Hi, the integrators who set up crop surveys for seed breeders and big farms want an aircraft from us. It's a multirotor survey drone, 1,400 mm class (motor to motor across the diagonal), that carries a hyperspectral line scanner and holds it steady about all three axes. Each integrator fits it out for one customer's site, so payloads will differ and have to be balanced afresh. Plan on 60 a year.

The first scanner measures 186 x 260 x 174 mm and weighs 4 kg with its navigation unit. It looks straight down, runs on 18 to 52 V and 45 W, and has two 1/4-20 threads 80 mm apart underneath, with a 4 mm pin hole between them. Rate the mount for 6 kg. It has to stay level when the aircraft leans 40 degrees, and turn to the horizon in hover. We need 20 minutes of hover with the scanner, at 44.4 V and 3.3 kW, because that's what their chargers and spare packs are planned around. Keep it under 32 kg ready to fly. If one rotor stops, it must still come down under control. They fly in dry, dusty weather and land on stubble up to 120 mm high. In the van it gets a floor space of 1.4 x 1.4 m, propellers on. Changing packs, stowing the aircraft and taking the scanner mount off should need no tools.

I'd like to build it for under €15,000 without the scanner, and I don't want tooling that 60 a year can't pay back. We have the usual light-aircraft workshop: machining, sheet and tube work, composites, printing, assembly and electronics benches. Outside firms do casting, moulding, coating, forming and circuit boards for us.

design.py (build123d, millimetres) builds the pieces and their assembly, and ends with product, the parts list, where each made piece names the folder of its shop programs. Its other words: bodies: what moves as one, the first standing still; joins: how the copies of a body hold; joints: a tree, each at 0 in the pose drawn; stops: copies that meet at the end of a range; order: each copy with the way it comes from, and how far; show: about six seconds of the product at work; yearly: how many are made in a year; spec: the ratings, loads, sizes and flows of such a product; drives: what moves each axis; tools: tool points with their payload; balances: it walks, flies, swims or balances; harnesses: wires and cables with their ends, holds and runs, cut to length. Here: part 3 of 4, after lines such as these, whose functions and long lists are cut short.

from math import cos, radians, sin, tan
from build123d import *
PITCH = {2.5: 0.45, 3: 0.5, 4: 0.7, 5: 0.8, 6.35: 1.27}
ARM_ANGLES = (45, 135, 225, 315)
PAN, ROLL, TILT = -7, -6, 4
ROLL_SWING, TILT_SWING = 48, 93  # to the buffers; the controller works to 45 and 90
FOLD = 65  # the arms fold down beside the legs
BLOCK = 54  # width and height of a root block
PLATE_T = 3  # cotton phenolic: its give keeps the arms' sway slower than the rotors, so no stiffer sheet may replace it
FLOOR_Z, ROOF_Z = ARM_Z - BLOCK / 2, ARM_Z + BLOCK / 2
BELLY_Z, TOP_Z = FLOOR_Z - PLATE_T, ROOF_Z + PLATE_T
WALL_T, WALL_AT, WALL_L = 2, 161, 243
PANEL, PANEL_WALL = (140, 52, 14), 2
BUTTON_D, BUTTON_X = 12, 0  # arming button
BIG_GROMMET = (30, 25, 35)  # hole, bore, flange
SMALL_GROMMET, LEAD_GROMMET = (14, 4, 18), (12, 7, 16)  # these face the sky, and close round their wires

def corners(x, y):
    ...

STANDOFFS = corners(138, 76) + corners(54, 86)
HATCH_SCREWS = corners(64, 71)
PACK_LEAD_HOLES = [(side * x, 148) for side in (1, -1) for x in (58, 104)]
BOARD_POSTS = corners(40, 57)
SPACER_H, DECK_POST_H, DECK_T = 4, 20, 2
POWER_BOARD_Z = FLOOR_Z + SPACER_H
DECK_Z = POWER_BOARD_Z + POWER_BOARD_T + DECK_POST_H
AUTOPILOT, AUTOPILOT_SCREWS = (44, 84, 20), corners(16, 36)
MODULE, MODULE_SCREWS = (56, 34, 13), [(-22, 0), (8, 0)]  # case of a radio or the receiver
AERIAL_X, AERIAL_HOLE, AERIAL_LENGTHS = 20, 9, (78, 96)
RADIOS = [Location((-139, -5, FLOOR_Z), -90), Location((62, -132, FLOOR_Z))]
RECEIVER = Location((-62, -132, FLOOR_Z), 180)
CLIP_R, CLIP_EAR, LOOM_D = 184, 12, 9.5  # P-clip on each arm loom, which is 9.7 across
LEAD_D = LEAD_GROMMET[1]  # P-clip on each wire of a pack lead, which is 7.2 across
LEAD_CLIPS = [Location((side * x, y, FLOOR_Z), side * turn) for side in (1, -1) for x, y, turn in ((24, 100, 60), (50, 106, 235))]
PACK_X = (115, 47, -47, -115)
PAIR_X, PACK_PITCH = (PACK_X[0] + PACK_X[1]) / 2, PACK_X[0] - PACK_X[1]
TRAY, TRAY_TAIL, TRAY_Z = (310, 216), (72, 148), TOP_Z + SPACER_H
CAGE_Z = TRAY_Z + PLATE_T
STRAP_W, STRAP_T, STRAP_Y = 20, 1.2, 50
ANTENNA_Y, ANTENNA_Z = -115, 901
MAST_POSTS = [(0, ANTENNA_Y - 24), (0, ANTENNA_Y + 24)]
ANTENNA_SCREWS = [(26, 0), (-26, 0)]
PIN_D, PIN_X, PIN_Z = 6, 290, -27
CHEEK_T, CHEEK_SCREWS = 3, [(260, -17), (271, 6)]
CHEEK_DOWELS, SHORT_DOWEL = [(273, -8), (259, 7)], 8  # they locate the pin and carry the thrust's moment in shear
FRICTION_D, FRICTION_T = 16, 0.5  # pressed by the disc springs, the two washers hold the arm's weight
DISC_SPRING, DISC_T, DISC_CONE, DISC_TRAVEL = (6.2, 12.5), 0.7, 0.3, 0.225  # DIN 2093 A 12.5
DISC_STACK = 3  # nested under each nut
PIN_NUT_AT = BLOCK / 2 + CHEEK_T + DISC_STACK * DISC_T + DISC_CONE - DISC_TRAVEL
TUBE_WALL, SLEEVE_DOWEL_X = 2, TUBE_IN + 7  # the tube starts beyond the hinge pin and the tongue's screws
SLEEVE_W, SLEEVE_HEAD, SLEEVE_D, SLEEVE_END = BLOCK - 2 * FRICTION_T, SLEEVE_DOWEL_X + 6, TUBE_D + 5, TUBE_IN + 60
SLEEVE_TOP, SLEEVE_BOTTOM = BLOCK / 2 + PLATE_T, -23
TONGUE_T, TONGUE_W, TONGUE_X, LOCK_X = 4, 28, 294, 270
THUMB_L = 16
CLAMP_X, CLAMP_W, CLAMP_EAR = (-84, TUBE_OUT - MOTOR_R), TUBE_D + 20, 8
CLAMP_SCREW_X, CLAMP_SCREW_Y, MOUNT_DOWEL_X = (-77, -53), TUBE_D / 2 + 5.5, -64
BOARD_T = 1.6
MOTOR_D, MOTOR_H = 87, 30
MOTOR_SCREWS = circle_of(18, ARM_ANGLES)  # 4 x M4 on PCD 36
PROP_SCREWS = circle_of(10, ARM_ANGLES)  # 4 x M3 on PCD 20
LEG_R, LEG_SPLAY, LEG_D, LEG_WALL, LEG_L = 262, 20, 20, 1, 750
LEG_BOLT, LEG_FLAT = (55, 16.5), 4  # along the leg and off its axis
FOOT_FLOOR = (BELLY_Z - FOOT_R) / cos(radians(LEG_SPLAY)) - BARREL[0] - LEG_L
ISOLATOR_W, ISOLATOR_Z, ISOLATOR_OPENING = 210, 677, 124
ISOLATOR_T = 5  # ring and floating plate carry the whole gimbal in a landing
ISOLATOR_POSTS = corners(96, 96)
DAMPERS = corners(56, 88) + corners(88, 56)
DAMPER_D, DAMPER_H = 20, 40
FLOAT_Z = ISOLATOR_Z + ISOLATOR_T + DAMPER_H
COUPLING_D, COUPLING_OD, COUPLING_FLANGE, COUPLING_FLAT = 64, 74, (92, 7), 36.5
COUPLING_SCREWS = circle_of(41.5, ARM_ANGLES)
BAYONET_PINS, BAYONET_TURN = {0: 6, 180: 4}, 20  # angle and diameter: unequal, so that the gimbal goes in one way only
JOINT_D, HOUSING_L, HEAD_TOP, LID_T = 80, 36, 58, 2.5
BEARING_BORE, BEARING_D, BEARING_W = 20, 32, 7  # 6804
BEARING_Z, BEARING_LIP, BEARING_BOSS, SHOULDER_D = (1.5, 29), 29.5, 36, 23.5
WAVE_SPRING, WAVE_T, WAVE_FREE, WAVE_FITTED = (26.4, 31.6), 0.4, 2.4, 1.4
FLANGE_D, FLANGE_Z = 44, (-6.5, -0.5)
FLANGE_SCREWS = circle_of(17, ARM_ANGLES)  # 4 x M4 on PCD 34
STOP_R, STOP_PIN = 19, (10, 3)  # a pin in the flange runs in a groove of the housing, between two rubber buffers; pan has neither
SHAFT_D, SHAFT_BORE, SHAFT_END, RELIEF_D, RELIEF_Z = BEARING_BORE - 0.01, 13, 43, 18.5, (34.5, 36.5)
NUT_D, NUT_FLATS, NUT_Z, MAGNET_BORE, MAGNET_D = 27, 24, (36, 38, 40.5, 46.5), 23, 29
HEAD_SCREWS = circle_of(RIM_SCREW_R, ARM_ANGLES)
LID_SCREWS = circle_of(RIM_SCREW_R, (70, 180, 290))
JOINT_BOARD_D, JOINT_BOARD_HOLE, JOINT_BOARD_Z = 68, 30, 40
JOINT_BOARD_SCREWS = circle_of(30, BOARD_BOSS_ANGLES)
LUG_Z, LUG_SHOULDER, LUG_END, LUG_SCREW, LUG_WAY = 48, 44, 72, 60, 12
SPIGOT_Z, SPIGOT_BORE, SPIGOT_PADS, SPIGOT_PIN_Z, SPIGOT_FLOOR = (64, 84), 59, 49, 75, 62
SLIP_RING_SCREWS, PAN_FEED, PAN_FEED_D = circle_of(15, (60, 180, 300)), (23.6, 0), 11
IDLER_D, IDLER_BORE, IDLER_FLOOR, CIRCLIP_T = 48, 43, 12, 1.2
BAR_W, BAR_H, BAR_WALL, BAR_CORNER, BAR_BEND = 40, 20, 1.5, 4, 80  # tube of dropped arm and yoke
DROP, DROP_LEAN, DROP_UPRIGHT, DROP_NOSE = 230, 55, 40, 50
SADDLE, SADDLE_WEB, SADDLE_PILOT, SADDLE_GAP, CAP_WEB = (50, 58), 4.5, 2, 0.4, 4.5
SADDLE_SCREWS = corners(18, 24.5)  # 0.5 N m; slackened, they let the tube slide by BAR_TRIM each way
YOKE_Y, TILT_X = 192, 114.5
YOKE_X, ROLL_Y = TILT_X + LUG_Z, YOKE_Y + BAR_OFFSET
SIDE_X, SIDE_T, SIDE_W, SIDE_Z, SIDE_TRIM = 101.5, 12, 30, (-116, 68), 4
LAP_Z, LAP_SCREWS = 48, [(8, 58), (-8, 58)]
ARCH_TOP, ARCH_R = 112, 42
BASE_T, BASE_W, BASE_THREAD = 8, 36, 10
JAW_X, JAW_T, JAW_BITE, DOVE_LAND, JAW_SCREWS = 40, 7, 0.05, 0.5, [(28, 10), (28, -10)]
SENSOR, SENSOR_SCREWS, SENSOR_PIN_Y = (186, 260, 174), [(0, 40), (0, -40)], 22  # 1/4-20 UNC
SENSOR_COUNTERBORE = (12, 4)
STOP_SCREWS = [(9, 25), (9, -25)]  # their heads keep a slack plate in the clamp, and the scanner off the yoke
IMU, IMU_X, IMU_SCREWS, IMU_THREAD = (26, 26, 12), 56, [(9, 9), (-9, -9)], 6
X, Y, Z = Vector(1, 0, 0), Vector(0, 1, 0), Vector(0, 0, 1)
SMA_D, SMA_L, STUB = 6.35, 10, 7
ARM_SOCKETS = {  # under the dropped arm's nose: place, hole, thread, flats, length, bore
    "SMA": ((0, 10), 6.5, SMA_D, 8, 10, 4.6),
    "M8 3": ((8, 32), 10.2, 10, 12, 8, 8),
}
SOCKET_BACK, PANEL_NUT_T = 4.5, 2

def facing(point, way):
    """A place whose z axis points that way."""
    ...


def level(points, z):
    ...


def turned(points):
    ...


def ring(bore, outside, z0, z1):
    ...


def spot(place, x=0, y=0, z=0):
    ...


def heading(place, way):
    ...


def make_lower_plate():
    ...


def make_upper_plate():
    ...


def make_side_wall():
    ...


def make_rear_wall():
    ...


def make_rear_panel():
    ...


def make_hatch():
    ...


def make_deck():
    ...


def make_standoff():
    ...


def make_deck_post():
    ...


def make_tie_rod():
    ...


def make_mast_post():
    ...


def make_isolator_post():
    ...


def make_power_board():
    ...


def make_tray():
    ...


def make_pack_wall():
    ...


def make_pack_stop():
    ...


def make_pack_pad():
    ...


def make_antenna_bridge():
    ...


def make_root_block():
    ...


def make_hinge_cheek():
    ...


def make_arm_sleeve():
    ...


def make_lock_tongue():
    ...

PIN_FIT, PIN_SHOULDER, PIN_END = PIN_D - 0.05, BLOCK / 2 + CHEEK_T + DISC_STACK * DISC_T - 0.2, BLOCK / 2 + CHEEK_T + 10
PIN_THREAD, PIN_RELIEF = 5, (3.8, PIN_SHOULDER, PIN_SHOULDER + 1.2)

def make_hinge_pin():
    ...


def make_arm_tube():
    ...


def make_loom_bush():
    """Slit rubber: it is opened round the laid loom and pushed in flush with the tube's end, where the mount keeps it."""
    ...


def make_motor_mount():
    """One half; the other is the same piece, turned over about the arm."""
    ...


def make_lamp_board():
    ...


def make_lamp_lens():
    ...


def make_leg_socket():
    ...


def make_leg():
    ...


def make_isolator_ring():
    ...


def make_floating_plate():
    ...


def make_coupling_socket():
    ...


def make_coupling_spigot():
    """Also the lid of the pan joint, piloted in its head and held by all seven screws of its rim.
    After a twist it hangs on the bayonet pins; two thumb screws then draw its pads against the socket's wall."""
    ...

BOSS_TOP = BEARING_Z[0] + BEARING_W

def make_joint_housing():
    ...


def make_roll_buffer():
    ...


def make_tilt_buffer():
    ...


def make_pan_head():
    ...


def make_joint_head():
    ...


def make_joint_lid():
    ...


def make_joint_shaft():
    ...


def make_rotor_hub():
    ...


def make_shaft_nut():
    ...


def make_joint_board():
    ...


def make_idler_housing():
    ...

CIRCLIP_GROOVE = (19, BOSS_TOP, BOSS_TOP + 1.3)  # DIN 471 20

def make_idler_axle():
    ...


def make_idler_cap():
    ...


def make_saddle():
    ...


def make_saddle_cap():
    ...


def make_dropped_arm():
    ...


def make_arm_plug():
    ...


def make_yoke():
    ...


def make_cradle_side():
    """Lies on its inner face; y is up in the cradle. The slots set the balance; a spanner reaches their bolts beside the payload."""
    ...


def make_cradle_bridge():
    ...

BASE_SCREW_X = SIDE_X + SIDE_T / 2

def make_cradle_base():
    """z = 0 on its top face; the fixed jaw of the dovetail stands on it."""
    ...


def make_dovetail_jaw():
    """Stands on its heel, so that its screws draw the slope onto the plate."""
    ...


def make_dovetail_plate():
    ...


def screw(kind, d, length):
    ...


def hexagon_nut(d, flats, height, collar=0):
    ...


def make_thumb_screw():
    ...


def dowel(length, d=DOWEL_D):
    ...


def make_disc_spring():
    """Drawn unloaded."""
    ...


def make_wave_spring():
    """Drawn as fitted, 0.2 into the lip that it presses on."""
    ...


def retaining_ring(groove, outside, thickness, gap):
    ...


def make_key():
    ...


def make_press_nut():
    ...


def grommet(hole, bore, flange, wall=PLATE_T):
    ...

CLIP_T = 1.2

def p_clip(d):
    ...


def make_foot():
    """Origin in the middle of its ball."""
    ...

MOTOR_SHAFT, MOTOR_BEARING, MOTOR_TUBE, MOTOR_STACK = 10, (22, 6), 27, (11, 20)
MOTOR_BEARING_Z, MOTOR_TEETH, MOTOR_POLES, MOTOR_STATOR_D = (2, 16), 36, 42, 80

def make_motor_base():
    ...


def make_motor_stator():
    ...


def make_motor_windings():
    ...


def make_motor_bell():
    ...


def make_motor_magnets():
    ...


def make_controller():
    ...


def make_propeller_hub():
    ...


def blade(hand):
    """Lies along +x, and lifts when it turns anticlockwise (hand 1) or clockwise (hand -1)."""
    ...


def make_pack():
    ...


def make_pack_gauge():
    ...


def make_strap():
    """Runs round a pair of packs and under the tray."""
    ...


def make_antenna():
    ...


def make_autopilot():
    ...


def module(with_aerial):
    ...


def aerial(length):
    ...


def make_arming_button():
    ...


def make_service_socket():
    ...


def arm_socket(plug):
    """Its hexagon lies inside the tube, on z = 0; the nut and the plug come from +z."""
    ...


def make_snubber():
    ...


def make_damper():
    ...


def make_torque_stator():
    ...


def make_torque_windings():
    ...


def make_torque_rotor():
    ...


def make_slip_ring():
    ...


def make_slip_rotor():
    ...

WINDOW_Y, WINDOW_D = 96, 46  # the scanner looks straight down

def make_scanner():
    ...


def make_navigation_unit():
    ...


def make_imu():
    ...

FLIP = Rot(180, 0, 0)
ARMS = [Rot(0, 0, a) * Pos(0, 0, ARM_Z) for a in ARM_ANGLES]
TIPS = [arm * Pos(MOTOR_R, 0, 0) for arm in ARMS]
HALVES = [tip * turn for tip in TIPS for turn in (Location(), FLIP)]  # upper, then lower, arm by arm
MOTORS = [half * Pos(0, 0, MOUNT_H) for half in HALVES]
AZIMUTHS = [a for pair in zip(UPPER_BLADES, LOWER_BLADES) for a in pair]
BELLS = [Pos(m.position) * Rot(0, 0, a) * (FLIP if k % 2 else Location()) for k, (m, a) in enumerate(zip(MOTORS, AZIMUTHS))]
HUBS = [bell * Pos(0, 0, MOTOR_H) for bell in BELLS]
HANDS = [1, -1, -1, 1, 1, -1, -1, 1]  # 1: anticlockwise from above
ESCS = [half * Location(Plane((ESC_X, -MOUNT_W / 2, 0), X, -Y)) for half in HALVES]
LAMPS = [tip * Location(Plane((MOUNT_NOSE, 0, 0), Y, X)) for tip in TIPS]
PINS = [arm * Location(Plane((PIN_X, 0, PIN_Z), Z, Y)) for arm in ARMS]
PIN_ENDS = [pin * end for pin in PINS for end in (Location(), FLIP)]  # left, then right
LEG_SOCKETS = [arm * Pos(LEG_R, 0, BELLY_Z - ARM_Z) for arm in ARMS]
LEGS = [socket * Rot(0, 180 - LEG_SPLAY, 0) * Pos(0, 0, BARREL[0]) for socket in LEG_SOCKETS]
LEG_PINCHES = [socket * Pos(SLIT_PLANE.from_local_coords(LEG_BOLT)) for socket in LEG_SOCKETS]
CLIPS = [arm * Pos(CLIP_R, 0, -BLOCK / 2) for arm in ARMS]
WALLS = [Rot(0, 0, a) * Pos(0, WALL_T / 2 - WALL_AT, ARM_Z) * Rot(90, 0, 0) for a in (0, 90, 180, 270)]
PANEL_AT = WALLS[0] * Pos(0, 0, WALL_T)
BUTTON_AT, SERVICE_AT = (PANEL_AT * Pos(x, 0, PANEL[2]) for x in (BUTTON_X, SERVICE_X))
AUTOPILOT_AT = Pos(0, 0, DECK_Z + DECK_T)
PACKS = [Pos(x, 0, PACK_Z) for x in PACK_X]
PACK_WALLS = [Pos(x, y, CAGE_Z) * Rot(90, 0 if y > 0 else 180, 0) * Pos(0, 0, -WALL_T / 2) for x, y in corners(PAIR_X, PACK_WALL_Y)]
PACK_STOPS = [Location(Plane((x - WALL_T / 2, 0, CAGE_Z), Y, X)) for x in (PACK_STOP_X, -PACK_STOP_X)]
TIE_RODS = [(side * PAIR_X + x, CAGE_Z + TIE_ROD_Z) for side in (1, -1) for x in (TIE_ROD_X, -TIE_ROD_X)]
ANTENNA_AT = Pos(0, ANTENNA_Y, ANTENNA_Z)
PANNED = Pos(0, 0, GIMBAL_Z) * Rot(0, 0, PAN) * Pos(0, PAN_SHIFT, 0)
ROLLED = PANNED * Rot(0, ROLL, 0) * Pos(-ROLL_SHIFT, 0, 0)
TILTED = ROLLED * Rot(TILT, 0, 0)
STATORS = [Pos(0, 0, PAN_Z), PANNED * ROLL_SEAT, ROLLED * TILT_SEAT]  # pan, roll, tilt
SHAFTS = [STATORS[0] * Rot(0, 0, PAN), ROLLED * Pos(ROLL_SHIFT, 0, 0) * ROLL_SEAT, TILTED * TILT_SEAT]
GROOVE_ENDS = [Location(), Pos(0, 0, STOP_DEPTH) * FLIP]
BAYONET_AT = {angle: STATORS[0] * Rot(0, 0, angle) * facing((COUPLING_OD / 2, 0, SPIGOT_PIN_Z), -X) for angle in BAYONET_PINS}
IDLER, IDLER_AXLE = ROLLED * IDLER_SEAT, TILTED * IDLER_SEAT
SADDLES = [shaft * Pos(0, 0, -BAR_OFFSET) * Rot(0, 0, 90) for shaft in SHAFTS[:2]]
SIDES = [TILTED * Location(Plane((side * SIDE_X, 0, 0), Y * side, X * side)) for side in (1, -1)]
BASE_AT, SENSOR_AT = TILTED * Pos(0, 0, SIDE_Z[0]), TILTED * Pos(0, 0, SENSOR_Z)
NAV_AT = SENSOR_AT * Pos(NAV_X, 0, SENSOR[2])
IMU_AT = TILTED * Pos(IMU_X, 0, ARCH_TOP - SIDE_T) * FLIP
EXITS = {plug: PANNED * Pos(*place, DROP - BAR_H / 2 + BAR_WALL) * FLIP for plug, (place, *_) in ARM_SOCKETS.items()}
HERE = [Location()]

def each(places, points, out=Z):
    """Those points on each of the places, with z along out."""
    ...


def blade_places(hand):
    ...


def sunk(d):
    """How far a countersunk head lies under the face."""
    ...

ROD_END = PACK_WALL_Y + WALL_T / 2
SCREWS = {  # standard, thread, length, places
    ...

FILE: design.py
    "Floating plate screw": ("ISO7380", 4, 12, each(HERE, level(DAMPERS + COUPLING_SCREWS, FLOAT_Z + ISOLATOR_T))),
    "Head screw": ("ISO4762", 2.5, 30, each([STATORS[0] * Pos(0, 0, LID_T), *STATORS[1:]], level(HEAD_SCREWS, HEAD_TOP))),
    "Lid screw": ("ISO7380", 2.5, 8, each(STATORS, level(LID_SCREWS, HEAD_TOP + LID_T))),
    "Joint board screw": ("ISO7380", 2.5, 6, each(STATORS, level(JOINT_BOARD_SCREWS, JOINT_BOARD_Z + BOARD_T))),
    "Slip ring screw": ("ISO7380", 2.5, 6, each(STATORS[:1], level(SLIP_RING_SCREWS, SPIGOT_FLOOR + 2.4))),
    "Flange screw": ("ISO10642", 4, 10, each(SADDLES, level(FLANGE_SCREWS, BAR_H / 2 + sunk(4)), -Z)),
    "Saddle screw": ("ISO7380", 4, 25, each(SADDLES, level(SADDLE_SCREWS, -BAR_H / 2 - CAP_WEB), -Z)),
    "Lug screw": ("ISO7380", 4, 10, [p * facing((LUG_SCREW, s * BAR_W / 2, LUG_Z), Y * s) for p in (*STATORS[1:], IDLER) for s in (1, -1)]),
    "Trim screw": ("ISO4017", 4, 12, each(SIDES, level(FLANGE_SCREWS, 0), -Z)),
    "Lap screw": ("ISO7380", 4, 12, each(SIDES, level(LAP_SCREWS, SIDE_T))),
    "Jaw screw": ("ISO4762", 4, 14, each([BASE_AT], level(JAW_SCREWS, -BASE_T), -Z)),
    "Stop screw": ("ISO4762", 3, 6, each([BASE_AT], level(STOP_SCREWS, 0), -Z)),
    "IMU screw": ("ISO4762", 2.5, 16, each([TILTED], [(IMU_X + x, y, ARCH_TOP - SIDE_T - IMU[2]) for x, y in IMU_SCREWS], -Z)),
    "Camera screw": ("ISO7380", 6.35, 12.7, each([BASE_AT], level(SENSOR_SCREWS, SENSOR_COUNTERBORE[1]), -Z)),
}
ARM_LOCKS = each(ARMS, [(LOCK_X, 0, SLEEVE_TOP + TONGUE_T)])
COUPLING_LOCKS = [STATORS[0] * facing(side * COUPLING_FLAT + Z * SPIGOT_PIN_Z, side) for side in (Y, -Y)]
BASE_LOCKS = each([BASE_AT], [(BASE_SCREW_X, 0, -BASE_T), (-BASE_SCREW_X, 0, -BASE_T)], -Z)
CHEEK_PINS = [arm * facing((x, side * (BLOCK / 2 + CHEEK_T), z), -Y * side) for arm in ARMS for side in (1, -1) for x, z in CHEEK_DOWELS]
BEARING_SEATS = [(0, 0, z) for z in BEARING_Z]


def copies(piece, places):
    return [place * piece for place in places]


def screws(name):
    return copies(screw(*SCREWS[name][:3]), SCREWS[name][3])


if __name__ == "__main__":
    assembly = Compound(children=[
        Pos(0, 0, BELLY_Z) * make_lower_plate(),  # Lower plate-1
        Pos(0, 0, ROOF_Z) * make_upper_plate(),  # Upper plate-1
        *copies(make_side_wall(), WALLS[1:]),  # Side wall
        WALLS[0] * make_rear_wall(),  # Rear wall-1
        PANEL_AT * make_rear_panel(),  # Rear panel-1
        BUTTON_AT * make_arming_button(),  # Arming button-1
        SERVICE_AT * make_service_socket(),  # Service socket-1
        *copies(hexagon_nut(BUTTON_D, 15, PANEL_NUT_T), each([BUTTON_AT, SERVICE_AT], [(0, 0, -PANEL_WALL - PANEL_NUT_T)])),  # Button nut
        Pos(0, 0, TOP_Z) * make_hatch(),  # Hatch-1
        *copies(make_press_nut(), each(HERE, level(HATCH_SCREWS, ROOF_Z), -Z)),  # Press nut
        *copies(make_standoff(), each(HERE, level(STANDOFFS, FLOOR_Z))),  # Standoff
        Pos(0, 0, FLOOR_Z) * grommet(*BIG_GROMMET),  # Grommet-1
        *copies(grommet(*LEAD_GROMMET), each(HERE, level(PACK_LEAD_HOLES, TOP_Z))),  # Lead grommet
        Pos(0, ANTENNA_Y, TOP_Z) * grommet(*SMALL_GROMMET),  # Small grommet-1
        *copies(ring(3.2, 6, 0, SPACER_H), each(HERE, level(BOARD_POSTS, FLOOR_Z) + level(STANDOFFS, TOP_Z))),  # Spacer
        Pos(0, 0, POWER_BOARD_Z) * make_power_board(),  # Power board-1
        *copies(make_deck_post(), each(HERE, level(BOARD_POSTS, DECK_Z - DECK_POST_H))),  # Deck post
        Pos(0, 0, DECK_Z) * make_deck(),  # Deck-1
        AUTOPILOT_AT * make_autopilot(),  # Autopilot-1
        *copies(module(True), RADIOS),  # Radio
        RADIOS[0] * Pos(AERIAL_X, 0, 0) * aerial(AERIAL_LENGTHS[0]),  # Control aerial-1
        RADIOS[1] * Pos(AERIAL_X, 0, 0) * aerial(AERIAL_LENGTHS[1]),  # Telemetry aerial-1
        RECEIVER * module(False),  # GNSS receiver-1
        *copies(p_clip(LOOM_D), CLIPS),  # Loom clip
        *copies(p_clip(LEAD_D), LEAD_CLIPS),  # Lead clip
        *copies(hexagon_nut(3, 5.5, 2.4, 1.6), each(CLIPS + LEAD_CLIPS, [(0, CLIP_EAR, 2 * CLIP_T)])),  # Clip nut
        Pos(0, 0, TRAY_Z) * make_tray(),  # Tray-1
        *copies(make_pack_wall(), PACK_WALLS),  # Pack wall
        *copies(make_pack_stop(), PACK_STOPS),  # Pack stop
        *copies(make_tie_rod(), each(HERE, [(x, WALL_T - ROD_END, z) for x, z in TIE_RODS], Y)),  # Tie rod
        *copies(make_pack_pad(), [Rot(0, 0, a) * Pos(PAIR_X, 0, CAGE_Z) for a in (0, 180)]),  # Pack pad
        *copies(make_pack(), PACKS),  # Battery pack
        *copies(make_pack_gauge(), PACKS),  # Pack gauge
        *copies(make_strap(), [Pos(x, y, TRAY_Z) for x, y in corners(PAIR_X, STRAP_Y)]),  # Strap
        *copies(make_mast_post(), each(HERE, level(MAST_POSTS, CAGE_Z))),  # Mast post
        ANTENNA_AT * Pos(0, 0, -PLATE_T) * make_antenna_bridge(),  # Antenna bridge-1
        ANTENNA_AT * make_antenna(),  # GNSS antenna-1
        *copies(make_root_block(), ARMS),  # Root block
        *copies(make_hinge_cheek(), [arm * Pos(0, y, 0) * Rot(90, 0, 0) for arm in ARMS for y in (BLOCK / 2 + CHEEK_T, -BLOCK / 2)]),  # Hinge cheek
        *copies(make_hinge_pin(), PINS),  # Hinge pin
        *copies(dowel(SHORT_DOWEL), CHEEK_PINS),  # Cheek dowel
        *copies(ring(DISC_SPRING[0], FRICTION_D, 0, FRICTION_T), each(PIN_ENDS, [(0, 0, SLEEVE_W / 2)])),  # Friction washer
        *copies(make_disc_spring(), each(PIN_ENDS, [(0, 0, BLOCK / 2 + CHEEK_T + n * DISC_T) for n in range(DISC_STACK)])),  # Disc spring
        *copies(hexagon_nut(PIN_THREAD, 8, 4.7, 1.5), each(PIN_ENDS, [(0, 0, PIN_NUT_AT)])),  # Pin nut
        *copies(make_arm_sleeve(), ARMS),  # Arm sleeve
        *copies(make_lock_tongue(), [arm * Pos(0, 0, SLEEVE_TOP) for arm in ARMS]),  # Lock tongue
        *copies(make_thumb_screw(), ARM_LOCKS + COUPLING_LOCKS + BASE_LOCKS),  # Thumb screw
        *copies(make_arm_tube(), ARMS),  # Arm tube
        *copies(dowel(12), each(ARMS, [(SLEEVE_DOWEL_X, 0, SLEEVE_TOP)], -Z) + [BASE_AT * Pos(0, SENSOR_PIN_Y, 0)]),  # Dowel
        *copies(make_loom_bush(), each(TIPS, [(CLAMP_X[1], 0, 0)], -X)),  # Loom bush
        *copies(make_motor_mount(), HALVES),  # Motor mount
        *copies(dowel(SHORT_DOWEL), each(HALVES, [(MOUNT_DOWEL_X, 0, SLEEVE_D / 2)], -Z)),  # Mount dowel
        *copies(make_controller(), ESCS),  # Speed controller
        *copies(make_lamp_board(), LAMPS),  # Lamp board
        *copies(make_lamp_lens(), LAMPS[:2]),  # Front lens
        *copies(make_lamp_lens(), LAMPS[2:]),  # Rear lens
        *copies(make_motor_base(), MOTORS),  # Motor base
        *copies(make_motor_stator(), MOTORS),  # Motor stator
        *copies(make_motor_windings(), MOTORS),  # Motor windings
        *copies(ring(MOTOR_SHAFT, MOTOR_BEARING[0], 0, MOTOR_BEARING[1]), each(MOTORS, [(0, 0, z) for z in MOTOR_BEARING_Z])),  # Motor bearing
        *copies(make_motor_bell(), BELLS),  # Motor bell
        *copies(make_motor_magnets(), BELLS),  # Motor magnets
        *copies(make_propeller_hub(), HUBS),  # Propeller hub
        *copies(blade(1), blade_places(1)),  # Blade CCW
        *copies(blade(-1), blade_places(-1)),  # Blade CW
        *copies(make_leg_socket(), LEG_SOCKETS),  # Leg socket
        *copies(make_leg(), LEGS),  # Leg
        *copies(hexagon_nut(4, 7, 3.2, 1.8), each(LEG_PINCHES, [(0, -LEG_FLAT, 0)], -Y)),  # Leg nut
        *copies(make_foot(), [leg * Pos(0, 0, LEG_L + FOOT_FLOOR) * FLIP for leg in LEGS]),  # Foot
        *copies(make_isolator_post(), each(HERE, level(ISOLATOR_POSTS, ISOLATOR_Z + ISOLATOR_T))),  # Isolator post
        *copies(make_snubber(), each(HERE, level(ISOLATOR_POSTS, ISOLATOR_Z + ISOLATOR_T))),  # Snubber
        Pos(0, 0, ISOLATOR_Z) * make_isolator_ring(),  # Isolator ring-1
        *copies(make_damper(), each(HERE, level(DAMPERS, ISOLATOR_Z + ISOLATOR_T))),  # Damper
        Pos(0, 0, FLOAT_Z) * make_floating_plate(),  # Floating plate-1
        STATORS[0] * make_coupling_socket(),  # Coupling socket-1
        BAYONET_AT[0] * dowel(SHORT_DOWEL, BAYONET_PINS[0]),  # Thick bayonet pin-1
        BAYONET_AT[180] * dowel(SHORT_DOWEL, BAYONET_PINS[180]),  # Thin bayonet pin-1
        STATORS[0] * make_coupling_spigot(),  # Coupling spigot-1
        STATORS[0] * make_slip_ring(),  # Slip ring-1
        SHAFTS[0] * make_slip_rotor(),  # Slip ring rotor-1
        STATORS[0] * make_pan_head(),  # Pan head-1
        *copies(make_joint_head(), STATORS[1:]),  # Joint head
        *copies(make_joint_lid(), STATORS[1:]),  # Joint lid
        *copies(make_joint_housing(), STATORS),  # Joint housing
        *copies(make_torque_stator(), STATORS),  # Torque stator
        *copies(make_torque_windings(), STATORS),  # Torque windings
        *copies(make_torque_rotor(), SHAFTS),  # Torque rotor
        *copies(make_joint_shaft(), SHAFTS),  # Joint shaft
        *copies(make_rotor_hub(), SHAFTS),  # Rotor hub
        *copies(make_key(), SHAFTS),  # Key
        *copies(make_shaft_nut(), SHAFTS),  # Shaft nut
        *copies(ring(MAGNET_BORE, MAGNET_D, *NUT_Z[2:]), SHAFTS),  # Encoder magnet

        *copies(ring(24.3, BEARING_D, 0, BEARING_W), each(STATORS, BEARING_SEATS) + each([IDLER], BEARING_SEATS[:1])),  # Bearing outer ring
        *copies(ring(BEARING_BORE, 23.8, 0, BEARING_W), each(SHAFTS, BEARING_SEATS) + each([IDLER_AXLE], BEARING_SEATS[:1])),  # Bearing inner ring
        *copies(make_wave_spring(), each(STATORS, [(0, 0, BEARING_Z[1] + BEARING_W)])),  # Wave spring
        *copies(dowel(*STOP_PIN), each(SHAFTS[1:], [(STOP_R, 0, FLANGE_Z[0])])),  # Stop pin
        *copies(make_roll_buffer(), [STATORS[1] * end for end in GROOVE_ENDS]),  # Roll buffer
        *copies(make_tilt_buffer(), [STATORS[2] * end for end in GROOVE_ENDS]),  # Tilt buffer
        *copies(make_joint_board(), [stator * Pos(0, 0, JOINT_BOARD_Z) for stator in STATORS]),  # Joint board
        *copies(make_saddle(), SADDLES),  # Saddle
        *copies(make_saddle_cap(), [saddle * FLIP for saddle in SADDLES]),  # Saddle cap
        PANNED * make_dropped_arm(),  # Dropped arm-1
        PANNED * Location(Plane((0, DROP_NOSE, DROP), X, Y)) * make_arm_plug(),  # Arm plug-1
        EXITS["SMA"] * arm_socket("SMA"),  # Coax socket-1
        EXITS["SMA"] * Pos(0, 0, BAR_WALL) * hexagon_nut(*ARM_SOCKETS["SMA"][2:4], PANEL_NUT_T),  # Coax nut-1
        EXITS["M8 3"] * arm_socket("M8 3"),  # Supply socket-1
        EXITS["M8 3"] * Pos(0, 0, BAR_WALL) * hexagon_nut(*ARM_SOCKETS["M8 3"][2:4], PANEL_NUT_T),  # Supply nut-1
        ROLLED * make_yoke(),  # Yoke-1
        IDLER * make_idler_housing(),  # Idler housing-1
        IDLER * make_idler_cap(),  # Idler cap-1
        IDLER_AXLE * make_idler_axle(),  # Idler axle-1
        IDLER_AXLE * Pos(0, 0, BOSS_TOP + 0.05) * retaining_ring(CIRCLIP_GROOVE[0], SHOULDER_D, CIRCLIP_T, 3),  # Circlip-1
        *copies(make_cradle_side(), SIDES),  # Cradle side
        TILTED * make_cradle_bridge(),  # Cradle bridge-1
        BASE_AT * make_cradle_base(),  # Cradle base-1
        BASE_AT * make_dovetail_jaw(),  # Dovetail jaw-1
        BASE_AT * make_dovetail_plate(),  # Dovetail plate-1
        IMU_AT * make_imu(),  # Gimbal IMU-1
        SENSOR_AT * make_scanner(),  # Scanner-1
        SENSOR_AT * Pos(0, WINDOW_Y, 1) * turned([(0, 0), (WINDOW_D, 0), (WINDOW_D, 3), (0, 3)]),  # Scanner window-1
        NAV_AT * make_navigation_unit(),  # Navigation unit-1
        *screws("Leg socket screw"),  # Leg socket screw
        *screws("Root screw"),  # Root screw
        *screws("Left cheek screw"),  # Left cheek screw
        *screws("Right cheek screw"),  # Right cheek screw
        *screws("Tongue screw"),  # Tongue screw
        *screws("Mount screw"),  # Mount screw
        *screws("Motor screw"),  # Motor screw
        *screws("Propeller screw"),  # Propeller screw
        *screws("Controller screw"),  # Controller screw
        *screws("Lamp screw"),  # Lamp screw
        *screws("Leg bolt"),  # Leg bolt
        *screws("Belly screw"),  # Belly screw
        *screws("Clip screw"),  # Clip screw
        *screws("Board screw"),  # Board screw
        *screws("Deck screw"),  # Deck screw
        *screws("Autopilot screw"),  # Autopilot screw
        *screws("Panel screw"),  # Panel screw
        *screws("Hatch screw"),  # Hatch screw
        *screws("Tray screw"),  # Tray screw
        *screws("Front rod screw"),  # Front rod screw
        *screws("Rear rod screw"),  # Rear rod screw
        *screws("Mast screw"),  # Mast screw
        *screws("Bridge screw"),  # Bridge screw
        *screws("Antenna screw"),  # Antenna screw
        *screws("Upper post screw"),  # Upper post screw
        *screws("Lower post screw"),  # Lower post screw
        *screws("Lower damper screw"),  # Lower damper screw
        *screws("Floating plate screw"),  # Floating plate screw
        *screws("Head screw"),  # Head screw
        *screws("Lid screw"),  # Lid screw
        *screws("Joint board screw"),  # Joint board screw
        *screws("Slip ring screw"),  # Slip ring screw
        *screws("Flange screw"),  # Flange screw
        *screws("Saddle screw"),  # Saddle screw
        *screws("Lug screw"),  # Lug screw
        *screws("Trim screw"),  # Trim screw
        *screws("Lap screw"),  # Lap screw
        *screws("Jaw screw"),  # Jaw screw
        *screws("Stop screw"),  # Stop screw
        *screws("IMU screw"),  # IMU screw
        *screws("Camera screw"),  # Camera screw
    ])


# ---- Product
def of(name, k=0, count=1):
    """The copies of a piece that belong to set k, counted from 0."""
    return [f"{name}-{k * count + i + 1}" for i in range(count)]


def every(name, count):
    return of(name, 0, count)


def thread(d, start, end, male=False, pitch=None):
    return {"male": male, "d": d, "pitch": pitch or PITCH[d], "from": list(start), "to": list(end)}


def threads(d, points, z0, z1):
    return [thread(d, (x, y, z0), (x, y, z1)) for x, y in points]


def made(material, finish, *names):
    return {name: {"folder": name.lower().replace(" ", "_"), "material": material, "finish": finish} for name in names}


def bought(name, material, finish, grams, **more):
    return {"bought": name, "material": material, "finish": finish, "grams": grams, **more}


def socket_and_nut(name, plug, sold_as, size, pitch, grams, nut_grams):
    _, _, d, _, length, _ = ARM_SOCKETS[plug]
    return {f"{name} socket": bought(sold_as, "brass", "nickel", grams, threads=[thread(d, (0, 0, 0), (0, 0, length), True, pitch)]),
            f"{name} nut": bought(f"panel nut {size}", "brass", "nickel", nut_grams, threads=[thread(d, (0, 0, 0), (0, 0, PANEL_NUT_T), pitch=pitch)])}


BLACK = "black anodised"
ROTOR_MOTOR = "brushless outrunner motor 8109, 100 KV, 12S, 20 A, 30 A peak"
PROPELLER = "carbon propeller 28 x 9.2 in with aluminium hub"
TORQUE_MOTOR = "frameless torque motor 70 x 18, bore 40, 1.25 N m, gimbal winding 48 V 1.25 A"
SLIP_RING = "capsule slip ring 22 mm, 6 x 5 A and one coaxial channel"
BATTERY = "lithium polymer battery pack 6S 22.2 V 16 Ah with protection, thermistor, charge gauge and QS8 anti-spark socket"
SCANNER = "hyperspectral line scanner with computer and navigation unit, 18 to 52 V 45 W"
PIECES = {
    **made("phenolic laminate", "#161618 plastic", "Lower plate", "Upper plate", "Side wall", "Rear wall", "Hatch", "Deck", "Tray", "Pack wall",
           "Pack stop", "Antenna bridge", "Isolator ring", "Floating plate"),
    **made("aluminium 7075-T6", BLACK, "Root block", "Arm sleeve", "Motor mount", "Leg socket", "Leg", "Joint shaft", "Idler axle"),
    **made("aluminium 7075-T6", "aluminium", "Hinge cheek"),
    **made("aluminium 7075-T6", "#5a1216 anodised", "Lock tongue"),
    **made("aluminium 6061-T6", BLACK, "Standoff", "Deck post", "Tie rod", "Isolator post", "Arm tube", "Coupling socket", "Coupling spigot",
           "Pan head", "Joint head", "Joint lid", "Joint housing", "Rotor hub", "Shaft nut", "Saddle", "Saddle cap", "Idler housing", "Idler cap",
           "Cradle side", "Cradle bridge", "Cradle base", "Dovetail jaw", "Dovetail plate"),
    **made("aluminium 6061-T6", "aluminium", "Mast post"),
    **made("aluminium 6063-T6", BLACK, "Dropped arm", "Yoke"),
    **made("stainless steel 303", "stainless steel", "Hinge pin"),
    **made("PA12", "#26282b plastic", "Rear panel", "Arm plug"),
    **made("rubber", "black rubber", "Pack pad", "Loom bush", "Roll buffer", "Tilt buffer"),
    **made("FR4", "green", "Power board", "Joint board", "Lamp board"),
    "Front lens": {"folder": "lamp_lens", "material": "PC", "finish": "#601014 clear plastic"},
    "Rear lens": {"folder": "lamp_lens", "material": "PC", "finish": "#50f0b0 clear plastic"},
    **{name: {"bought": f"{kind} {'' if kind == 'TAPPING' else 'M'}{d}x{length}", "finish": "blackened steel"}
       for name, (kind, d, length, _) in SCREWS.items()},
    "Camera screw": bought("button head screw 1/4-20 UNC x 1/2", "stainless steel 304", "stainless steel", 4,
                           threads=[thread(6.35, (0, 0, 0), (0, 0, -12.7), True)]),
    "Thumb screw": bought("knurled thumb screw M5 x 16, with collar and nylon locking patch, head 20 x 11.5", "stainless steel 303", "blackened steel", 16.3,
                          threads=[thread(5, (0, 0, 0), (0, 0, -THUMB_L), True)]),
    "Press nut": bought("knurled broaching nut M3 for laminate, KF2 type", "steel", "zinc", 0.3, threads=[thread(3, (0, 0, -1.5), (0, 0, 1.5))]),
    "Clip nut": {"bought": "ISO10511 M3"},
    "Leg nut": {"bought": "ISO10511 M4", "finish": "blackened steel"},
    "Pin nut": {"bought": "ISO7040 M5"},
    "Disc spring": bought("disc spring DIN 2093 A, 12.5 x 6.2 x 0.7, 660 N", "stainless spring steel 301", "stainless steel", 0.51, flexible=True),
    "Friction washer": bought("fibre friction washer 6.2 x 16 x 0.5", "vulcanised fibre", "#5a2a1e plastic", 0.1),
    "Wave spring": bought(f"wave spring washer for a 32 mm bearing seat, 31.6 x 26.4 x 0.4, free height {WAVE_FREE}, 55 N at {WAVE_FITTED}",
                          "spring steel", "steel", 0.74, flexible=True),
    "Dowel": {"bought": "ISO2338 4x12"},
    **{name: {"bought": "ISO2338 4x8"} for name in ("Mount dowel", "Cheek dowel", "Thin bayonet pin")},
    "Thick bayonet pin": {"bought": "ISO2338 6x8"},
    "Stop pin": {"bought": "ISO2338 3x10"},
    "Bearing outer ring": {"bought": "BEARING 6804"},
    "Bearing inner ring": {"bought": "BEARING 6804"},
    "Circlip": bought("shaft circlip DIN 471 20 x 1.2", "spring steel", "blackened steel", 1.3, flexible=True),
    "Key": bought("round-ended shaft key 3 x 3 x 10 to DIN 6885", "steel C45", "steel", 0.7),
    "Spacer": bought("nylon round spacer M3 x 4, plain, outside 6", "PA6", "black plastic", 0.1),
    "Grommet": bought("rubber grommet for a 30 mm hole, 30 x 25, 3 mm panel", "rubber", "black rubber", 3, flexible=True),
    "Small grommet": bought("split rubber grommet for a 14 mm hole, 14 x 4, 3 mm panel", "rubber", "black rubber", 1.6, flexible=True),
    "Lead grommet": bought("rubber grommet for a 12 mm hole, 12 x 7, 3 mm panel", "rubber", "black rubber", 1.1, flexible=True),
    "Snubber": bought("silicone sleeve 8 x 12 x 54", "silicone", "black rubber", 4),
    "Loom clip": bought("nylon cable clip 9.5 mm, M3", "PA6", "black plastic", 1),
    "Lead clip": bought("nylon cable clip 7 mm, M3", "PA6", "black plastic", 0.9),
    "Foot": bought("rubber ferrule for 20 mm tube, ball end", "rubber", "black rubber", 14),
    "Damper": bought("silicone vibration mount 20 x 40, 60 Shore A, two M4 holes", "silicone", "#1c2038 rubber", 13,
                     threads=[thread(4, (0, 0, 0), (0, 0, 8)), thread(4, (0, 0, DAMPER_H), (0, 0, DAMPER_H - 8))]),
    "Strap": bought("battery strap 20 x 500, webbing with buckle", "fabric", "black fabric", 12),
    "Battery pack": bought(BATTERY, "lithium polymer", "#232427 plastic", 1895),
    "Pack gauge": bought(BATTERY, "PC", "#c8c8cc plastic", 5),
    "GNSS antenna": bought("active multiband GNSS antenna, SMA, with compass, 5 V I2C", "ASA", "white plastic", 110, threads=threads(3, ANTENNA_SCREWS, 0, 7)),
    "GNSS receiver": bought("RTK GNSS receiver with antenna splitter, 5 V 0.2 A", "aluminium", BLACK, 35,
                            threads=threads(3, MODULE_SCREWS, 0, 7)),
    "Autopilot": bought("autopilot with three inertial units and barometer, two 5 V inlets", "aluminium", "#d06a1c plastic", 90,
                        threads=threads(3, AUTOPILOT_SCREWS, 0, 7)),
    "Radio": bought("radio modem 900 MHz and 2.4 GHz, 5 V 0.5 A, SMA", "aluminium", BLACK, 35,
                    threads=threads(3, MODULE_SCREWS, 0, 7) + [thread(SMA_D, (AERIAL_X, 0, 0), (AERIAL_X, 0, -SMA_L), True, 0.706)]),
    **{name: bought(f"whip aerial {band}, SMA", "PC", "black plastic", 9, threads=[thread(SMA_D, (0, 0, 5 - SMA_L), (0, 0, -SMA_L), pitch=0.706)])
       for name, band in (("Control aerial", "2.4 GHz"), ("Telemetry aerial", "915 MHz"))},
    "Arming button": bought("sealed push button 12 mm, momentary, 2 A", "aluminium", "aluminium", 6,
                            threads=[thread(BUTTON_D, (0, 0, 0), (0, 0, -12), True, 0.75)]),
    "Button nut": bought("panel nut M12 x 0.75", "brass", "nickel", 1.3, threads=[thread(BUTTON_D, (0, 0, 0), (0, 0, 2), pitch=0.75)]),
    "Service socket": bought("sealed USB-C panel socket M12, with screened lead", "PA6", "black plastic", 4,
                             threads=[thread(BUTTON_D, (0, 0, 0), (0, 0, -12), True, 0.75)]),
    **socket_and_nut("Coax", "SMA", "SMA bulkhead jack, sealed, rear mount", "1/4-36", 0.706, 3, 0.5),
    **socket_and_nut("Supply", "M8 3", "M8 panel socket, 3 pins, 60 V 3 A, sealed, rear mount", "M10 x 0.75", 0.75, 6, 0.8),
    "Speed controller": bought("brushless speed controller 12S 60 A, 100 A peak, sealed finned case, solder pads and MR60 outlet", "aluminium", BLACK, 55),
    "Motor base": bought(ROTOR_MOTOR, "aluminium 7075", BLACK, 36, threads=threads(4, MOTOR_SCREWS, 0, 6)),
    "Motor stator": bought(ROTOR_MOTOR, "laminated silicon steel", "blackened steel", 78),
    "Motor windings": bought(ROTOR_MOTOR, "copper", "copper", 48),
    "Motor bearing": bought(ROTOR_MOTOR, "bearing steel", "steel", 9),
    "Motor bell": bought(ROTOR_MOTOR, "aluminium and steel", BLACK, 68, threads=threads(3, PROP_SCREWS, MOTOR_H, MOTOR_H - 6.5)),
    "Motor magnets": bought(ROTOR_MOTOR, "neodymium", "nickel", 27),
    "Propeller hub": bought(PROPELLER, "aluminium 7075", BLACK, 44),
    "Blade CCW": bought(PROPELLER, "carbon fibre", "#4a484c plastic", 38),
    "Blade CW": bought(PROPELLER, "carbon fibre", "#4a484c plastic", 38),
    "Torque stator": bought(TORQUE_MOTOR, "laminated silicon steel", "steel", 160),
    "Torque windings": bought(TORQUE_MOTOR, "copper, potted", "copper", 110),
    "Torque rotor": bought(TORQUE_MOTOR, "steel ring with neodymium magnets", "nickel", 112),
    "Encoder magnet": bought("encoder ring magnet 29 x 23 x 6, diametric", "neodymium", "nickel", 11),
    "Slip ring": bought(SLIP_RING, "PC", "black plastic", 14),
    "Slip ring rotor": bought(SLIP_RING, "PC", "black plastic", 8),
    "Gimbal IMU": bought("inertial module with CAN and 120 ohm terminator, 12 to 52 V", "aluminium", "aluminium", 16),
    "Scanner": bought(SCANNER, "aluminium", "#17171b paint", 3000, threads=threads(6.35, SENSOR_SCREWS, 0, 10)),
    "Scanner window": bought(SCANNER, "glass", "clear", 12),
    "Navigation unit": bought(SCANNER, "aluminium", "#202026 paint", 950),
}
for name in ("Bridge screw", "Antenna screw"):
    PIECES[name].update(material="stainless steel 316", finish="stainless steel")  # not magnetic, beside the compass
PIECES["Hinge pin"]["threads"] = [thread(PIN_THREAD, Z * end * PIN_END, Z * end * PIN_RELIEF[2], True) for end in (1, -1)]
PIECES["Joint shaft"]["threads"] = [thread(BEARING_BORE, (0, 0, SHAFT_END), (0, 0, RELIEF_Z[1]), True, 1)]
PIECES["Shaft nut"]["threads"] = [thread(BEARING_BORE, (0, 0, NUT_Z[0]), (0, 0, NUT_Z[3]), pitch=1)]

ARM_NAMES = ("front right", "front left", "rear left", "rear right")
ROTORS = [f"{arm} {deck} rotor" for arm in ARM_NAMES for deck in ("upper", "lower")]
LENSES = every("Front lens", 2) + every("Rear lens", 2)
JOINT_HEADS, JOINT_LIDS = of("Pan head") + every("Joint head", 2), of("Coupling spigot") + every("Joint lid", 2)


def sets(k, **counts):
    return [copy for name, count in counts.items() for copy in of(name.replace("_", " "), k, count)]


def motor_fixed(m):
    return sets(m, Motor_base=1, Motor_stator=1, Motor_windings=1, Motor_bearing=2)


def motor_turning(m):
    return sets(m, Motor_bell=1, Motor_magnets=1)


def propeller(m):
    return of("Propeller hub", m) + of("Blade CCW" if HANDS[m] > 0 else "Blade CW", m // 2, 2)


def joint_fixed(j):
    return [JOINT_HEADS[j], JOINT_LIDS[j]] + sets(j, Joint_housing=1, Torque_stator=1, Torque_windings=1, Bearing_outer_ring=2, Joint_board=1,
                                                  Wave_spring=1, Head_screw=4, Lid_screw=3, Joint_board_screw=3)


def joint_turning(j):
    return sets(j, Joint_shaft=1, Torque_rotor=1, Rotor_hub=1, Key=1, Shaft_nut=1, Encoder_magnet=1, Bearing_inner_ring=2)


def saddle_set(j):
    return sets(j, Saddle=1, Saddle_cap=1, Flange_screw=4, Saddle_screw=4)


TRAY_SPACERS, BAYONET = every("Spacer", 12)[4:], ["Thick bayonet pin-1", "Thin bayonet pin-1"]
SCANNER_UNIT = ["Scanner-1", "Scanner window-1", "Navigation unit-1"]
BODIES = {
    "frame": ["Lower plate-1"],
    **{f"{name} arm": [LENSES[k]] + motor_fixed(2 * k) + motor_fixed(2 * k + 1)
       + sets(k, Arm_sleeve=1, Arm_tube=1, Dowel=1, Lock_tongue=1, Tongue_screw=2, Motor_mount=2, Mount_dowel=2, Mount_screw=4, Motor_screw=8,
              Friction_washer=2, Loom_bush=1, Speed_controller=2, Controller_screw=4, Lamp_board=1, Lamp_screw=2) for k, name in enumerate(ARM_NAMES)},
    **{f"{name} lock": of("Thumb screw", k) for k, name in enumerate(ARM_NAMES)},
    **{name: motor_turning(m) + propeller(m) + of("Propeller screw", m, 4) for m, name in enumerate(ROTORS)},
    "pan arm": joint_turning(0) + saddle_set(0) + joint_fixed(1)
    + sets(0, Slip_ring_rotor=1, Dropped_arm=1, Arm_plug=1, Coax_socket=1, Coax_nut=1, Supply_socket=1, Supply_nut=1, Lug_screw=2, Roll_buffer=2),
    "yoke": joint_turning(1) + saddle_set(1) + joint_fixed(2) + every("Lug screw", 6)[2:]
    + every("Tilt buffer", 2) + ["Yoke-1", "Idler housing-1", "Idler cap-1", "Bearing outer ring-7", "Stop pin-1"],
    "cradle": joint_turning(2) + SCANNER_UNIT + of("Thumb screw", 3, 2) + ["Bearing inner ring-7", "Dowel-5", "Stop pin-2"]
    + sets(0, Idler_axle=1, Circlip=1, Cradle_side=2, Cradle_bridge=1, Cradle_base=1, Dovetail_jaw=1, Dovetail_plate=1, Gimbal_IMU=1, Trim_screw=8,
           Lap_screw=4, Jaw_screw=2, Stop_screw=2, IMU_screw=2, Camera_screw=2),
}

JOINS = [
    *[[nut, "Upper plate-1", "press"] for nut in every("Press nut", 4)],
    *[[f"Loom bush-{k}", f"Arm tube-{k}", "press"] for k in range(1, 5)],
    # Epoxy
    *[[piece, "Tray-1", "glue"] for piece in every("Pack wall", 4) + every("Pack stop", 2) + TRAY_SPACERS],
    *[[washer, f"Arm sleeve-{k + 1}", "glue"] for k in range(4) for washer in of("Friction washer", k, 2)],
    *[[pad, f"Joint housing-{j}", "glue"] for j, name in ((2, "Roll buffer"), (3, "Tilt buffer")) for pad in every(name, 2)],
    *[[f"{a}-{k}", f"{b}-{k}", "glue"] for k in range(1, 5) for a, b in (("Arm tube", "Arm sleeve"), ("Foot", "Leg"))],
    *[[f"{a}-{j}", f"{b}-{j}", "glue"] for j in range(1, 4)
      for a, b in (("Torque stator", "Joint housing"), ("Torque rotor", "Rotor hub"), ("Encoder magnet", "Shaft nut"))],
    ["Dropped arm-1", "Joint head-1", "glue"],
    ["Yoke-1", "Joint head-2", "glue"],
    ["Yoke-1", "Idler housing-1", "glue"],
    # Retaining compound: the dowels have a transition fit, the bearings a sliding one
    *[[f"Dowel-{k}", f"Arm sleeve-{k}", "glue"] for k in range(1, 5)],
    *[[f"Mount dowel-{m}", f"Motor mount-{m}", "glue"] for m in range(1, 9)],
    *[[pin, f"Root block-{k + 1}", "glue"] for k in range(4) for pin in of("Cheek dowel", k, 4)],
    *[[pin, "Coupling socket-1", "glue"] for pin in BAYONET],
    *[[f"Stop pin-{j}", f"Joint shaft-{j + 1}", "glue"] for j in (1, 2)],
    ["Dowel-5", "Dovetail plate-1", "glue"],
    *[[f"Bearing outer ring-{2 * j - 1}", f"Joint housing-{j}", "glue"] for j in range(1, 4)],
    # High-strength threadlocker: the nut carries the encoder's magnet
    *[[f"Shaft nut-{j}", f"Joint shaft-{j}", "glue"] for j in range(1, 4)],
    # Soft silicone, which lets go for service
    ["Slip ring rotor-1", "Joint shaft-1", "glue"],
    ["Arm plug-1", "Dropped arm-1", "glue"],
    ["Idler cap-1", "Idler housing-1", "glue"],
    *[[pad, "Tray-1", "glue"] for pad in every("Pack pad", 2)],  # a tacky backing that peels off
    *[[f"Pack gauge-{n}", f"Battery pack-{n}", "glue"] for n in range(1, 5)],  # it comes under the pack's shrink sleeve
    *[[f"Motor mount-{m + 1}", f"Arm tube-{m // 2 + 1}", "clamp"] for m in range(8)],
    *[[f"Leg socket-{k}", f"Leg-{k}", "clamp"] for k in range(1, 5)],
    ["Saddle cap-1", "Dropped arm-1", "clamp"],
    ["Saddle cap-2", "Yoke-1", "clamp"],
    # Buckled straps, opened for each change of packs
    *[[f"Strap-{n + 1}", held, "tie"] for n, (x, _) in enumerate(corners(PAIR_X, STRAP_Y))
      for held in sets(x < 0, Battery_pack=2) + ["Tray-1"]],
]


def hinge(name, on, moves, place, axis=Z, **more):
    return {"name": name, "type": "hinge", "on": on, "moves": moves, "at": spot(place), "axis": heading(place, axis), **more}


LOCK_OUT = 360 * 30  # the thumb screw is clear of the tongue
JOINTS = [
    *[{"name": f"{name} lock", "type": "screw", "on": "frame", "moves": f"{name} lock", "at": spot(ARM_LOCKS[k]), "axis": [0, 0, 1],
       "pitch": PITCH[5], "range": [0, LOCK_OUT], "comes_out": True} for k, name in enumerate(ARM_NAMES)],
    *[hinge(f"{name} fold", "frame", f"{name} arm", ARMS[k] * Pos(PIN_X, 0, PIN_Z), Y, range=[0, FOLD],
            after={f"{name} lock": LOCK_OUT, **{ROTORS[m]: (ARM_ANGLES[k] + 90 - AZIMUTHS[m]) % 180 for m in (2 * k, 2 * k + 1)}},
            holds_by=of("Friction washer", 2 * k) + of("Hinge cheek", 2 * k)) for k, name in enumerate(ARM_NAMES)],
    *[hinge(name, f"{ARM_NAMES[m // 2]} arm", name, Pos(MOTORS[m].position)) for m, name in enumerate(ROTORS)],
    hinge("pan", "frame", "pan arm", STATORS[0]),
    hinge("roll", "pan arm", "yoke", PANNED * Pos(0, -ROLL_Y, 0), Y, range=[-ROLL_SWING - ROLL, ROLL_SWING - ROLL]),
    hinge("tilt", "yoke", "cradle", ROLLED * Pos(TILT_X, 0, 0), X, range=[-TILT_SWING - TILT, TILT_SWING - TILT]),
]


# ---- Order of assembly
def put(names, way, travel=60):
    return {"put": [names] if isinstance(names, str) else names, "from": list(way), "travel": travel}


def fasten(name, k=0, count=None, approach=None):
    """Set k of those screws, along their axis; approach: the way from there to the open."""
    _, _, length, places = SCREWS[name]
    count = count or len(places)
    if approach:
        return {"put": of(name, k, count), "path": [heading(places[k * count], Z * (length + 4)), list(approach)]}
    return put(of(name, k, count), heading(places[k * count], Z), length + 4)


def group(name, first, *steps):
    return {"group": name, "steps": [{"put": [first] if isinstance(first, str) else first}, *steps]}


def root_steps(k):
    left = Vector(heading(ARMS[k], Y))
    return [group(f"root {k + 1}", of("Root block", k), put(of("Cheek dowel", 2 * k, 2), left), put(of("Cheek dowel", 2 * k + 1, 2), -left),
                  put(of("Hinge cheek", 2 * k), left), fasten("Left cheek screw", k, 2)),
            put(f"@root {k + 1}", Z)]


def drive_steps(m):
    up = heading(HALVES[m], Z)
    return [group(f"drive {m + 1}", of("Motor mount", m), put(of("Mount dowel", m), up), put(motor_fixed(m) + motor_turning(m), up),
                  fasten("Motor screw", m, 4)),
            put(f"@drive {m + 1}", up)]


def hinge_steps(k):
    left = Vector(heading(ARMS[k], Y))
    return [group(f"arm {k + 1}", of("Arm sleeve", k), put(of("Arm tube", k), heading(ARMS[k], X), 80), put(of("Dowel", k), Z),
                  put(of("Friction washer", 2 * k), left), put(of("Friction washer", 2 * k + 1), -left)),
            put(f"@arm {k + 1}", heading(ARMS[k], X)), put(of("Hinge pin", k), -left, 80),
            put(of("Hinge cheek", 2 * k + 1), -left, 20), fasten("Right cheek screw", k, 2),
            *[put(copy, way, 15) for n, way in ((2 * k, left), (2 * k + 1, -left)) for copy in sets(n, Disc_spring=DISC_STACK, Pin_nut=1)]]


def arm_steps(k):
    out, both = heading(ARMS[k], X), (2 * k, 2 * k + 1)
    return [*hinge_steps(k), put(of("Loom bush", k), out),
            *drive_steps(both[0]), *drive_steps(both[1]), *[fasten("Mount screw", m, 2) for m in both],
            *[step for m in both for step in (put(of("Speed controller", m), heading(ESCS[m], Z)), fasten("Controller screw", m, 2))],
            put(of("Lamp board", k), out), put(LENSES[k], out), fasten("Lamp screw", k, 2)]


def leg_steps(k):
    down = heading(LEGS[k], Z)
    return [put(of("Leg", k), down), fasten("Leg bolt", k, 1), put(of("Leg nut", k), heading(LEGS[k], -Y), 15), put(of("Foot", k), down)]


def bearing(n):
    return of("Bearing outer ring", n) + of("Bearing inner ring", n)


def joint_steps(j, name, buffers=None):
    back = Vector(heading(STATORS[j], Z))
    shaft, head = [put(of("Joint shaft", j), -back)], [put(JOINT_HEADS[j], back)]
    if buffers:
        shaft = [put(every(buffers, 2), -back), *shaft, put(f"Stop pin-{j}", -back)]
        head.append(fasten("Head screw", j, 4))
    saddle = [put(of("Saddle", j), -back), fasten("Flange screw", j, 4)] if j < 2 else []
    return group(name, of("Joint housing", j), put(bearing(2 * j), back), *shaft,
                 {"put": of("Key", j), "path": [heading(SHAFTS[j], X * 5), list(back * 50)]},
                 put(sets(j, Torque_stator=1, Torque_windings=1), back),
                 group(f"{name} rotor", of("Rotor hub", j), put(of("Torque rotor", j), back)), put(f"@{name} rotor", back),
                 put(bearing(2 * j + 1), back), put(of("Wave spring", j), back), put(of("Shaft nut", j), back), *head,
                 put(of("Encoder magnet", j), back), put(of("Joint board", j), back), fasten("Joint board screw", j, 3), *saddle)


def socket_steps(name, plug):
    """Soldered to its lead in front of the open nose, then pushed in and dropped through its hole."""
    return [{"put": of(f"{name} socket"), "path": [[0, 0, ARM_SOCKETS[plug][4] + 0.5], heading(PANNED, Y * 60)]}, put(f"{name} nut-1", -Z, 20)]


RIGHT, AHEAD, ABOVE = (Vector(heading(TILTED, way)) for way in (X, Y, Z))
YOKE_AHEAD = Vector(heading(ROLLED, Y))
ORDER = [
    {"put": ["Lower plate-1"]},
    put("Grommet-1", Z),
    *[step for k in range(4) for step in root_steps(k)],
    put(every("Leg socket", 4), -Z), fasten("Leg socket screw"),
    put(every("Standoff", 8) + every("Radio", 2) + ["GNSS receiver-1"], Z), fasten("Belly screw"),
    put(every("Isolator post", 4), -Z), fasten("Upper post screw"),
    put(every("Spacer", 4), Z), put("Power board-1", Z), put(every("Deck post", 4), Z), fasten("Board screw"),
    put(every("Loom clip", 4) + every("Lead clip", 4), Z), fasten("Clip screw"), put(every("Clip nut", 8), Z),
    *[step for k in range(4) for step in arm_steps(k)],
    group("coupling", "Coupling socket-1", put(BAYONET[0], X), put(BAYONET[1], -X)),
    group("isolator", "Floating plate-1", put(every("Damper", 8), -Z), put("@coupling", -Z), fasten("Floating plate screw"),
          put("Isolator ring-1", -Z), fasten("Lower damper screw")),
    put(every("Snubber", 4), -Z), put("@isolator", -Z), fasten("Lower post screw"),
    *[step for k in range(4) for step in leg_steps(k)],
    joint_steps(0, "pan joint"),
    group("pan lid", "Coupling spigot-1", put(["Slip ring-1", "Slip ring rotor-1"], Z), fasten("Slip ring screw")),
    group("pan unit", "@pan joint", put("@pan lid", Z), fasten("Head screw", 0, 4), fasten("Lid screw", 0, 3)),
    {**put("@pan unit", -Z), "turn": {"at": spot(STATORS[0]), "axis": [0, 0, 1], "angle": -BAYONET_TURN}},
    put("Thumb screw-5", Y, 20), put("Thumb screw-6", -Y, 20),
    group("autopilot", "Deck-1", put("Autopilot-1", Z), fasten("Autopilot screw")), put("@autopilot", Z), fasten("Deck screw"),
    group("rear wall", "Rear panel-1", put(["Arming button-1", "Service socket-1"], -Y), put(every("Button nut", 2), Y),
          put("Rear wall-1", Y), fasten("Panel screw")),
    put("@rear wall", Z), put(every("Side wall", 3), Z),
    group("upper plate", "Upper plate-1", put(every("Press nut", 4), -Z), put(every("Lead grommet", 4) + ["Small grommet-1"], Z)),
    put("@upper plate", Z), fasten("Root screw"), put(every("Lock tongue", 4), Z), fasten("Tongue screw"), put(every("Thumb screw", 4), Z),
    put("Dropped arm-1", -Z), put("Saddle cap-1", -Z), fasten("Saddle screw", 0, 4),
    *socket_steps("Coax", "SMA"), *socket_steps("Supply", "M8 3"), put("Arm plug-1", YOKE_AHEAD, 20),
    joint_steps(1, "roll joint", "Roll buffer"), put("@roll joint", -Z), fasten("Lug screw", 0, 1), fasten("Lug screw", 1, 1),
    put("Yoke-1", YOKE_AHEAD), put("Saddle cap-2", YOKE_AHEAD), fasten("Saddle screw", 1, 4),
    joint_steps(2, "tilt joint", "Tilt buffer"), put("@tilt joint", YOKE_AHEAD),
    group("idler", "Idler housing-1", put(bearing(6), RIGHT), put("Idler axle-1", RIGHT), put("Circlip-1", -RIGHT), put("Idler cap-1", -RIGHT)),
    put("@idler", YOKE_AHEAD),
    put("Cradle side-1", -RIGHT), fasten("Trim screw", 0, 4), put("Cradle side-2", RIGHT), fasten("Trim screw", 1, 4, -ABOVE * 200),
    group("bridge", "Cradle bridge-1", put("Gimbal IMU-1", -ABOVE), fasten("IMU screw")),
    put("@bridge", ABOVE, 40), fasten("Lap screw", 0, 2), fasten("Lap screw", 1, 2),
    *[step for j in (1, 2) for step in (put(JOINT_LIDS[j], heading(STATORS[j], Z)), fasten("Lid screw", j, 3))],
    put("Cradle base-1", -ABOVE), put(of("Thumb screw", 3, 2), -ABOVE), put("Dovetail jaw-1", ABOVE),
    *[fasten("Lug screw", n, 1) for n in range(2, 6)],  # the closed cradle has lined up tilt joint and idler in their wet epoxy
    group("scanner", "Dovetail plate-1", put("Dowel-5", ABOVE), put(SCANNER_UNIT, ABOVE), fasten("Camera screw")),
    put("@scanner", AHEAD, 200), fasten("Jaw screw"), fasten("Stop screw"),
    put("Hatch-1", Z), fasten("Hatch screw"),
    group("mast", "Antenna bridge-1", put(every("Mast post", 2), -Z), fasten("Bridge screw"), put("GNSS antenna-1", Z), fasten("Antenna screw")),
    group("cage", "Tray-1", put(every("Pack wall", 4) + every("Pack stop", 2) + every("Pack pad", 2), Z), put(TRAY_SPACERS, -Z),
          put(every("Tie rod", 4), Z), fasten("Front rod screw"), fasten("Rear rod screw"), put("@mast", Z, 120), fasten("Mast screw")),
    put("@cage", Z), fasten("Tray screw", approach=(0, 0, 150)),
    put(["Control aerial-1", "Telemetry aerial-1"], -Z, 20),
    *[put(sets(n, Battery_pack=1, Pack_gauge=1), X if PACK_X[n] > 0 else -X, 150) for n in (1, 2, 0, 3)],
    {"put": every("Strap", 4), "in_place": "threaded"},
    *[step for m in range(8) for step in (put(propeller(m), heading(HUBS[m], Z), 20), fasten("Propeller screw", m, 4))],
]
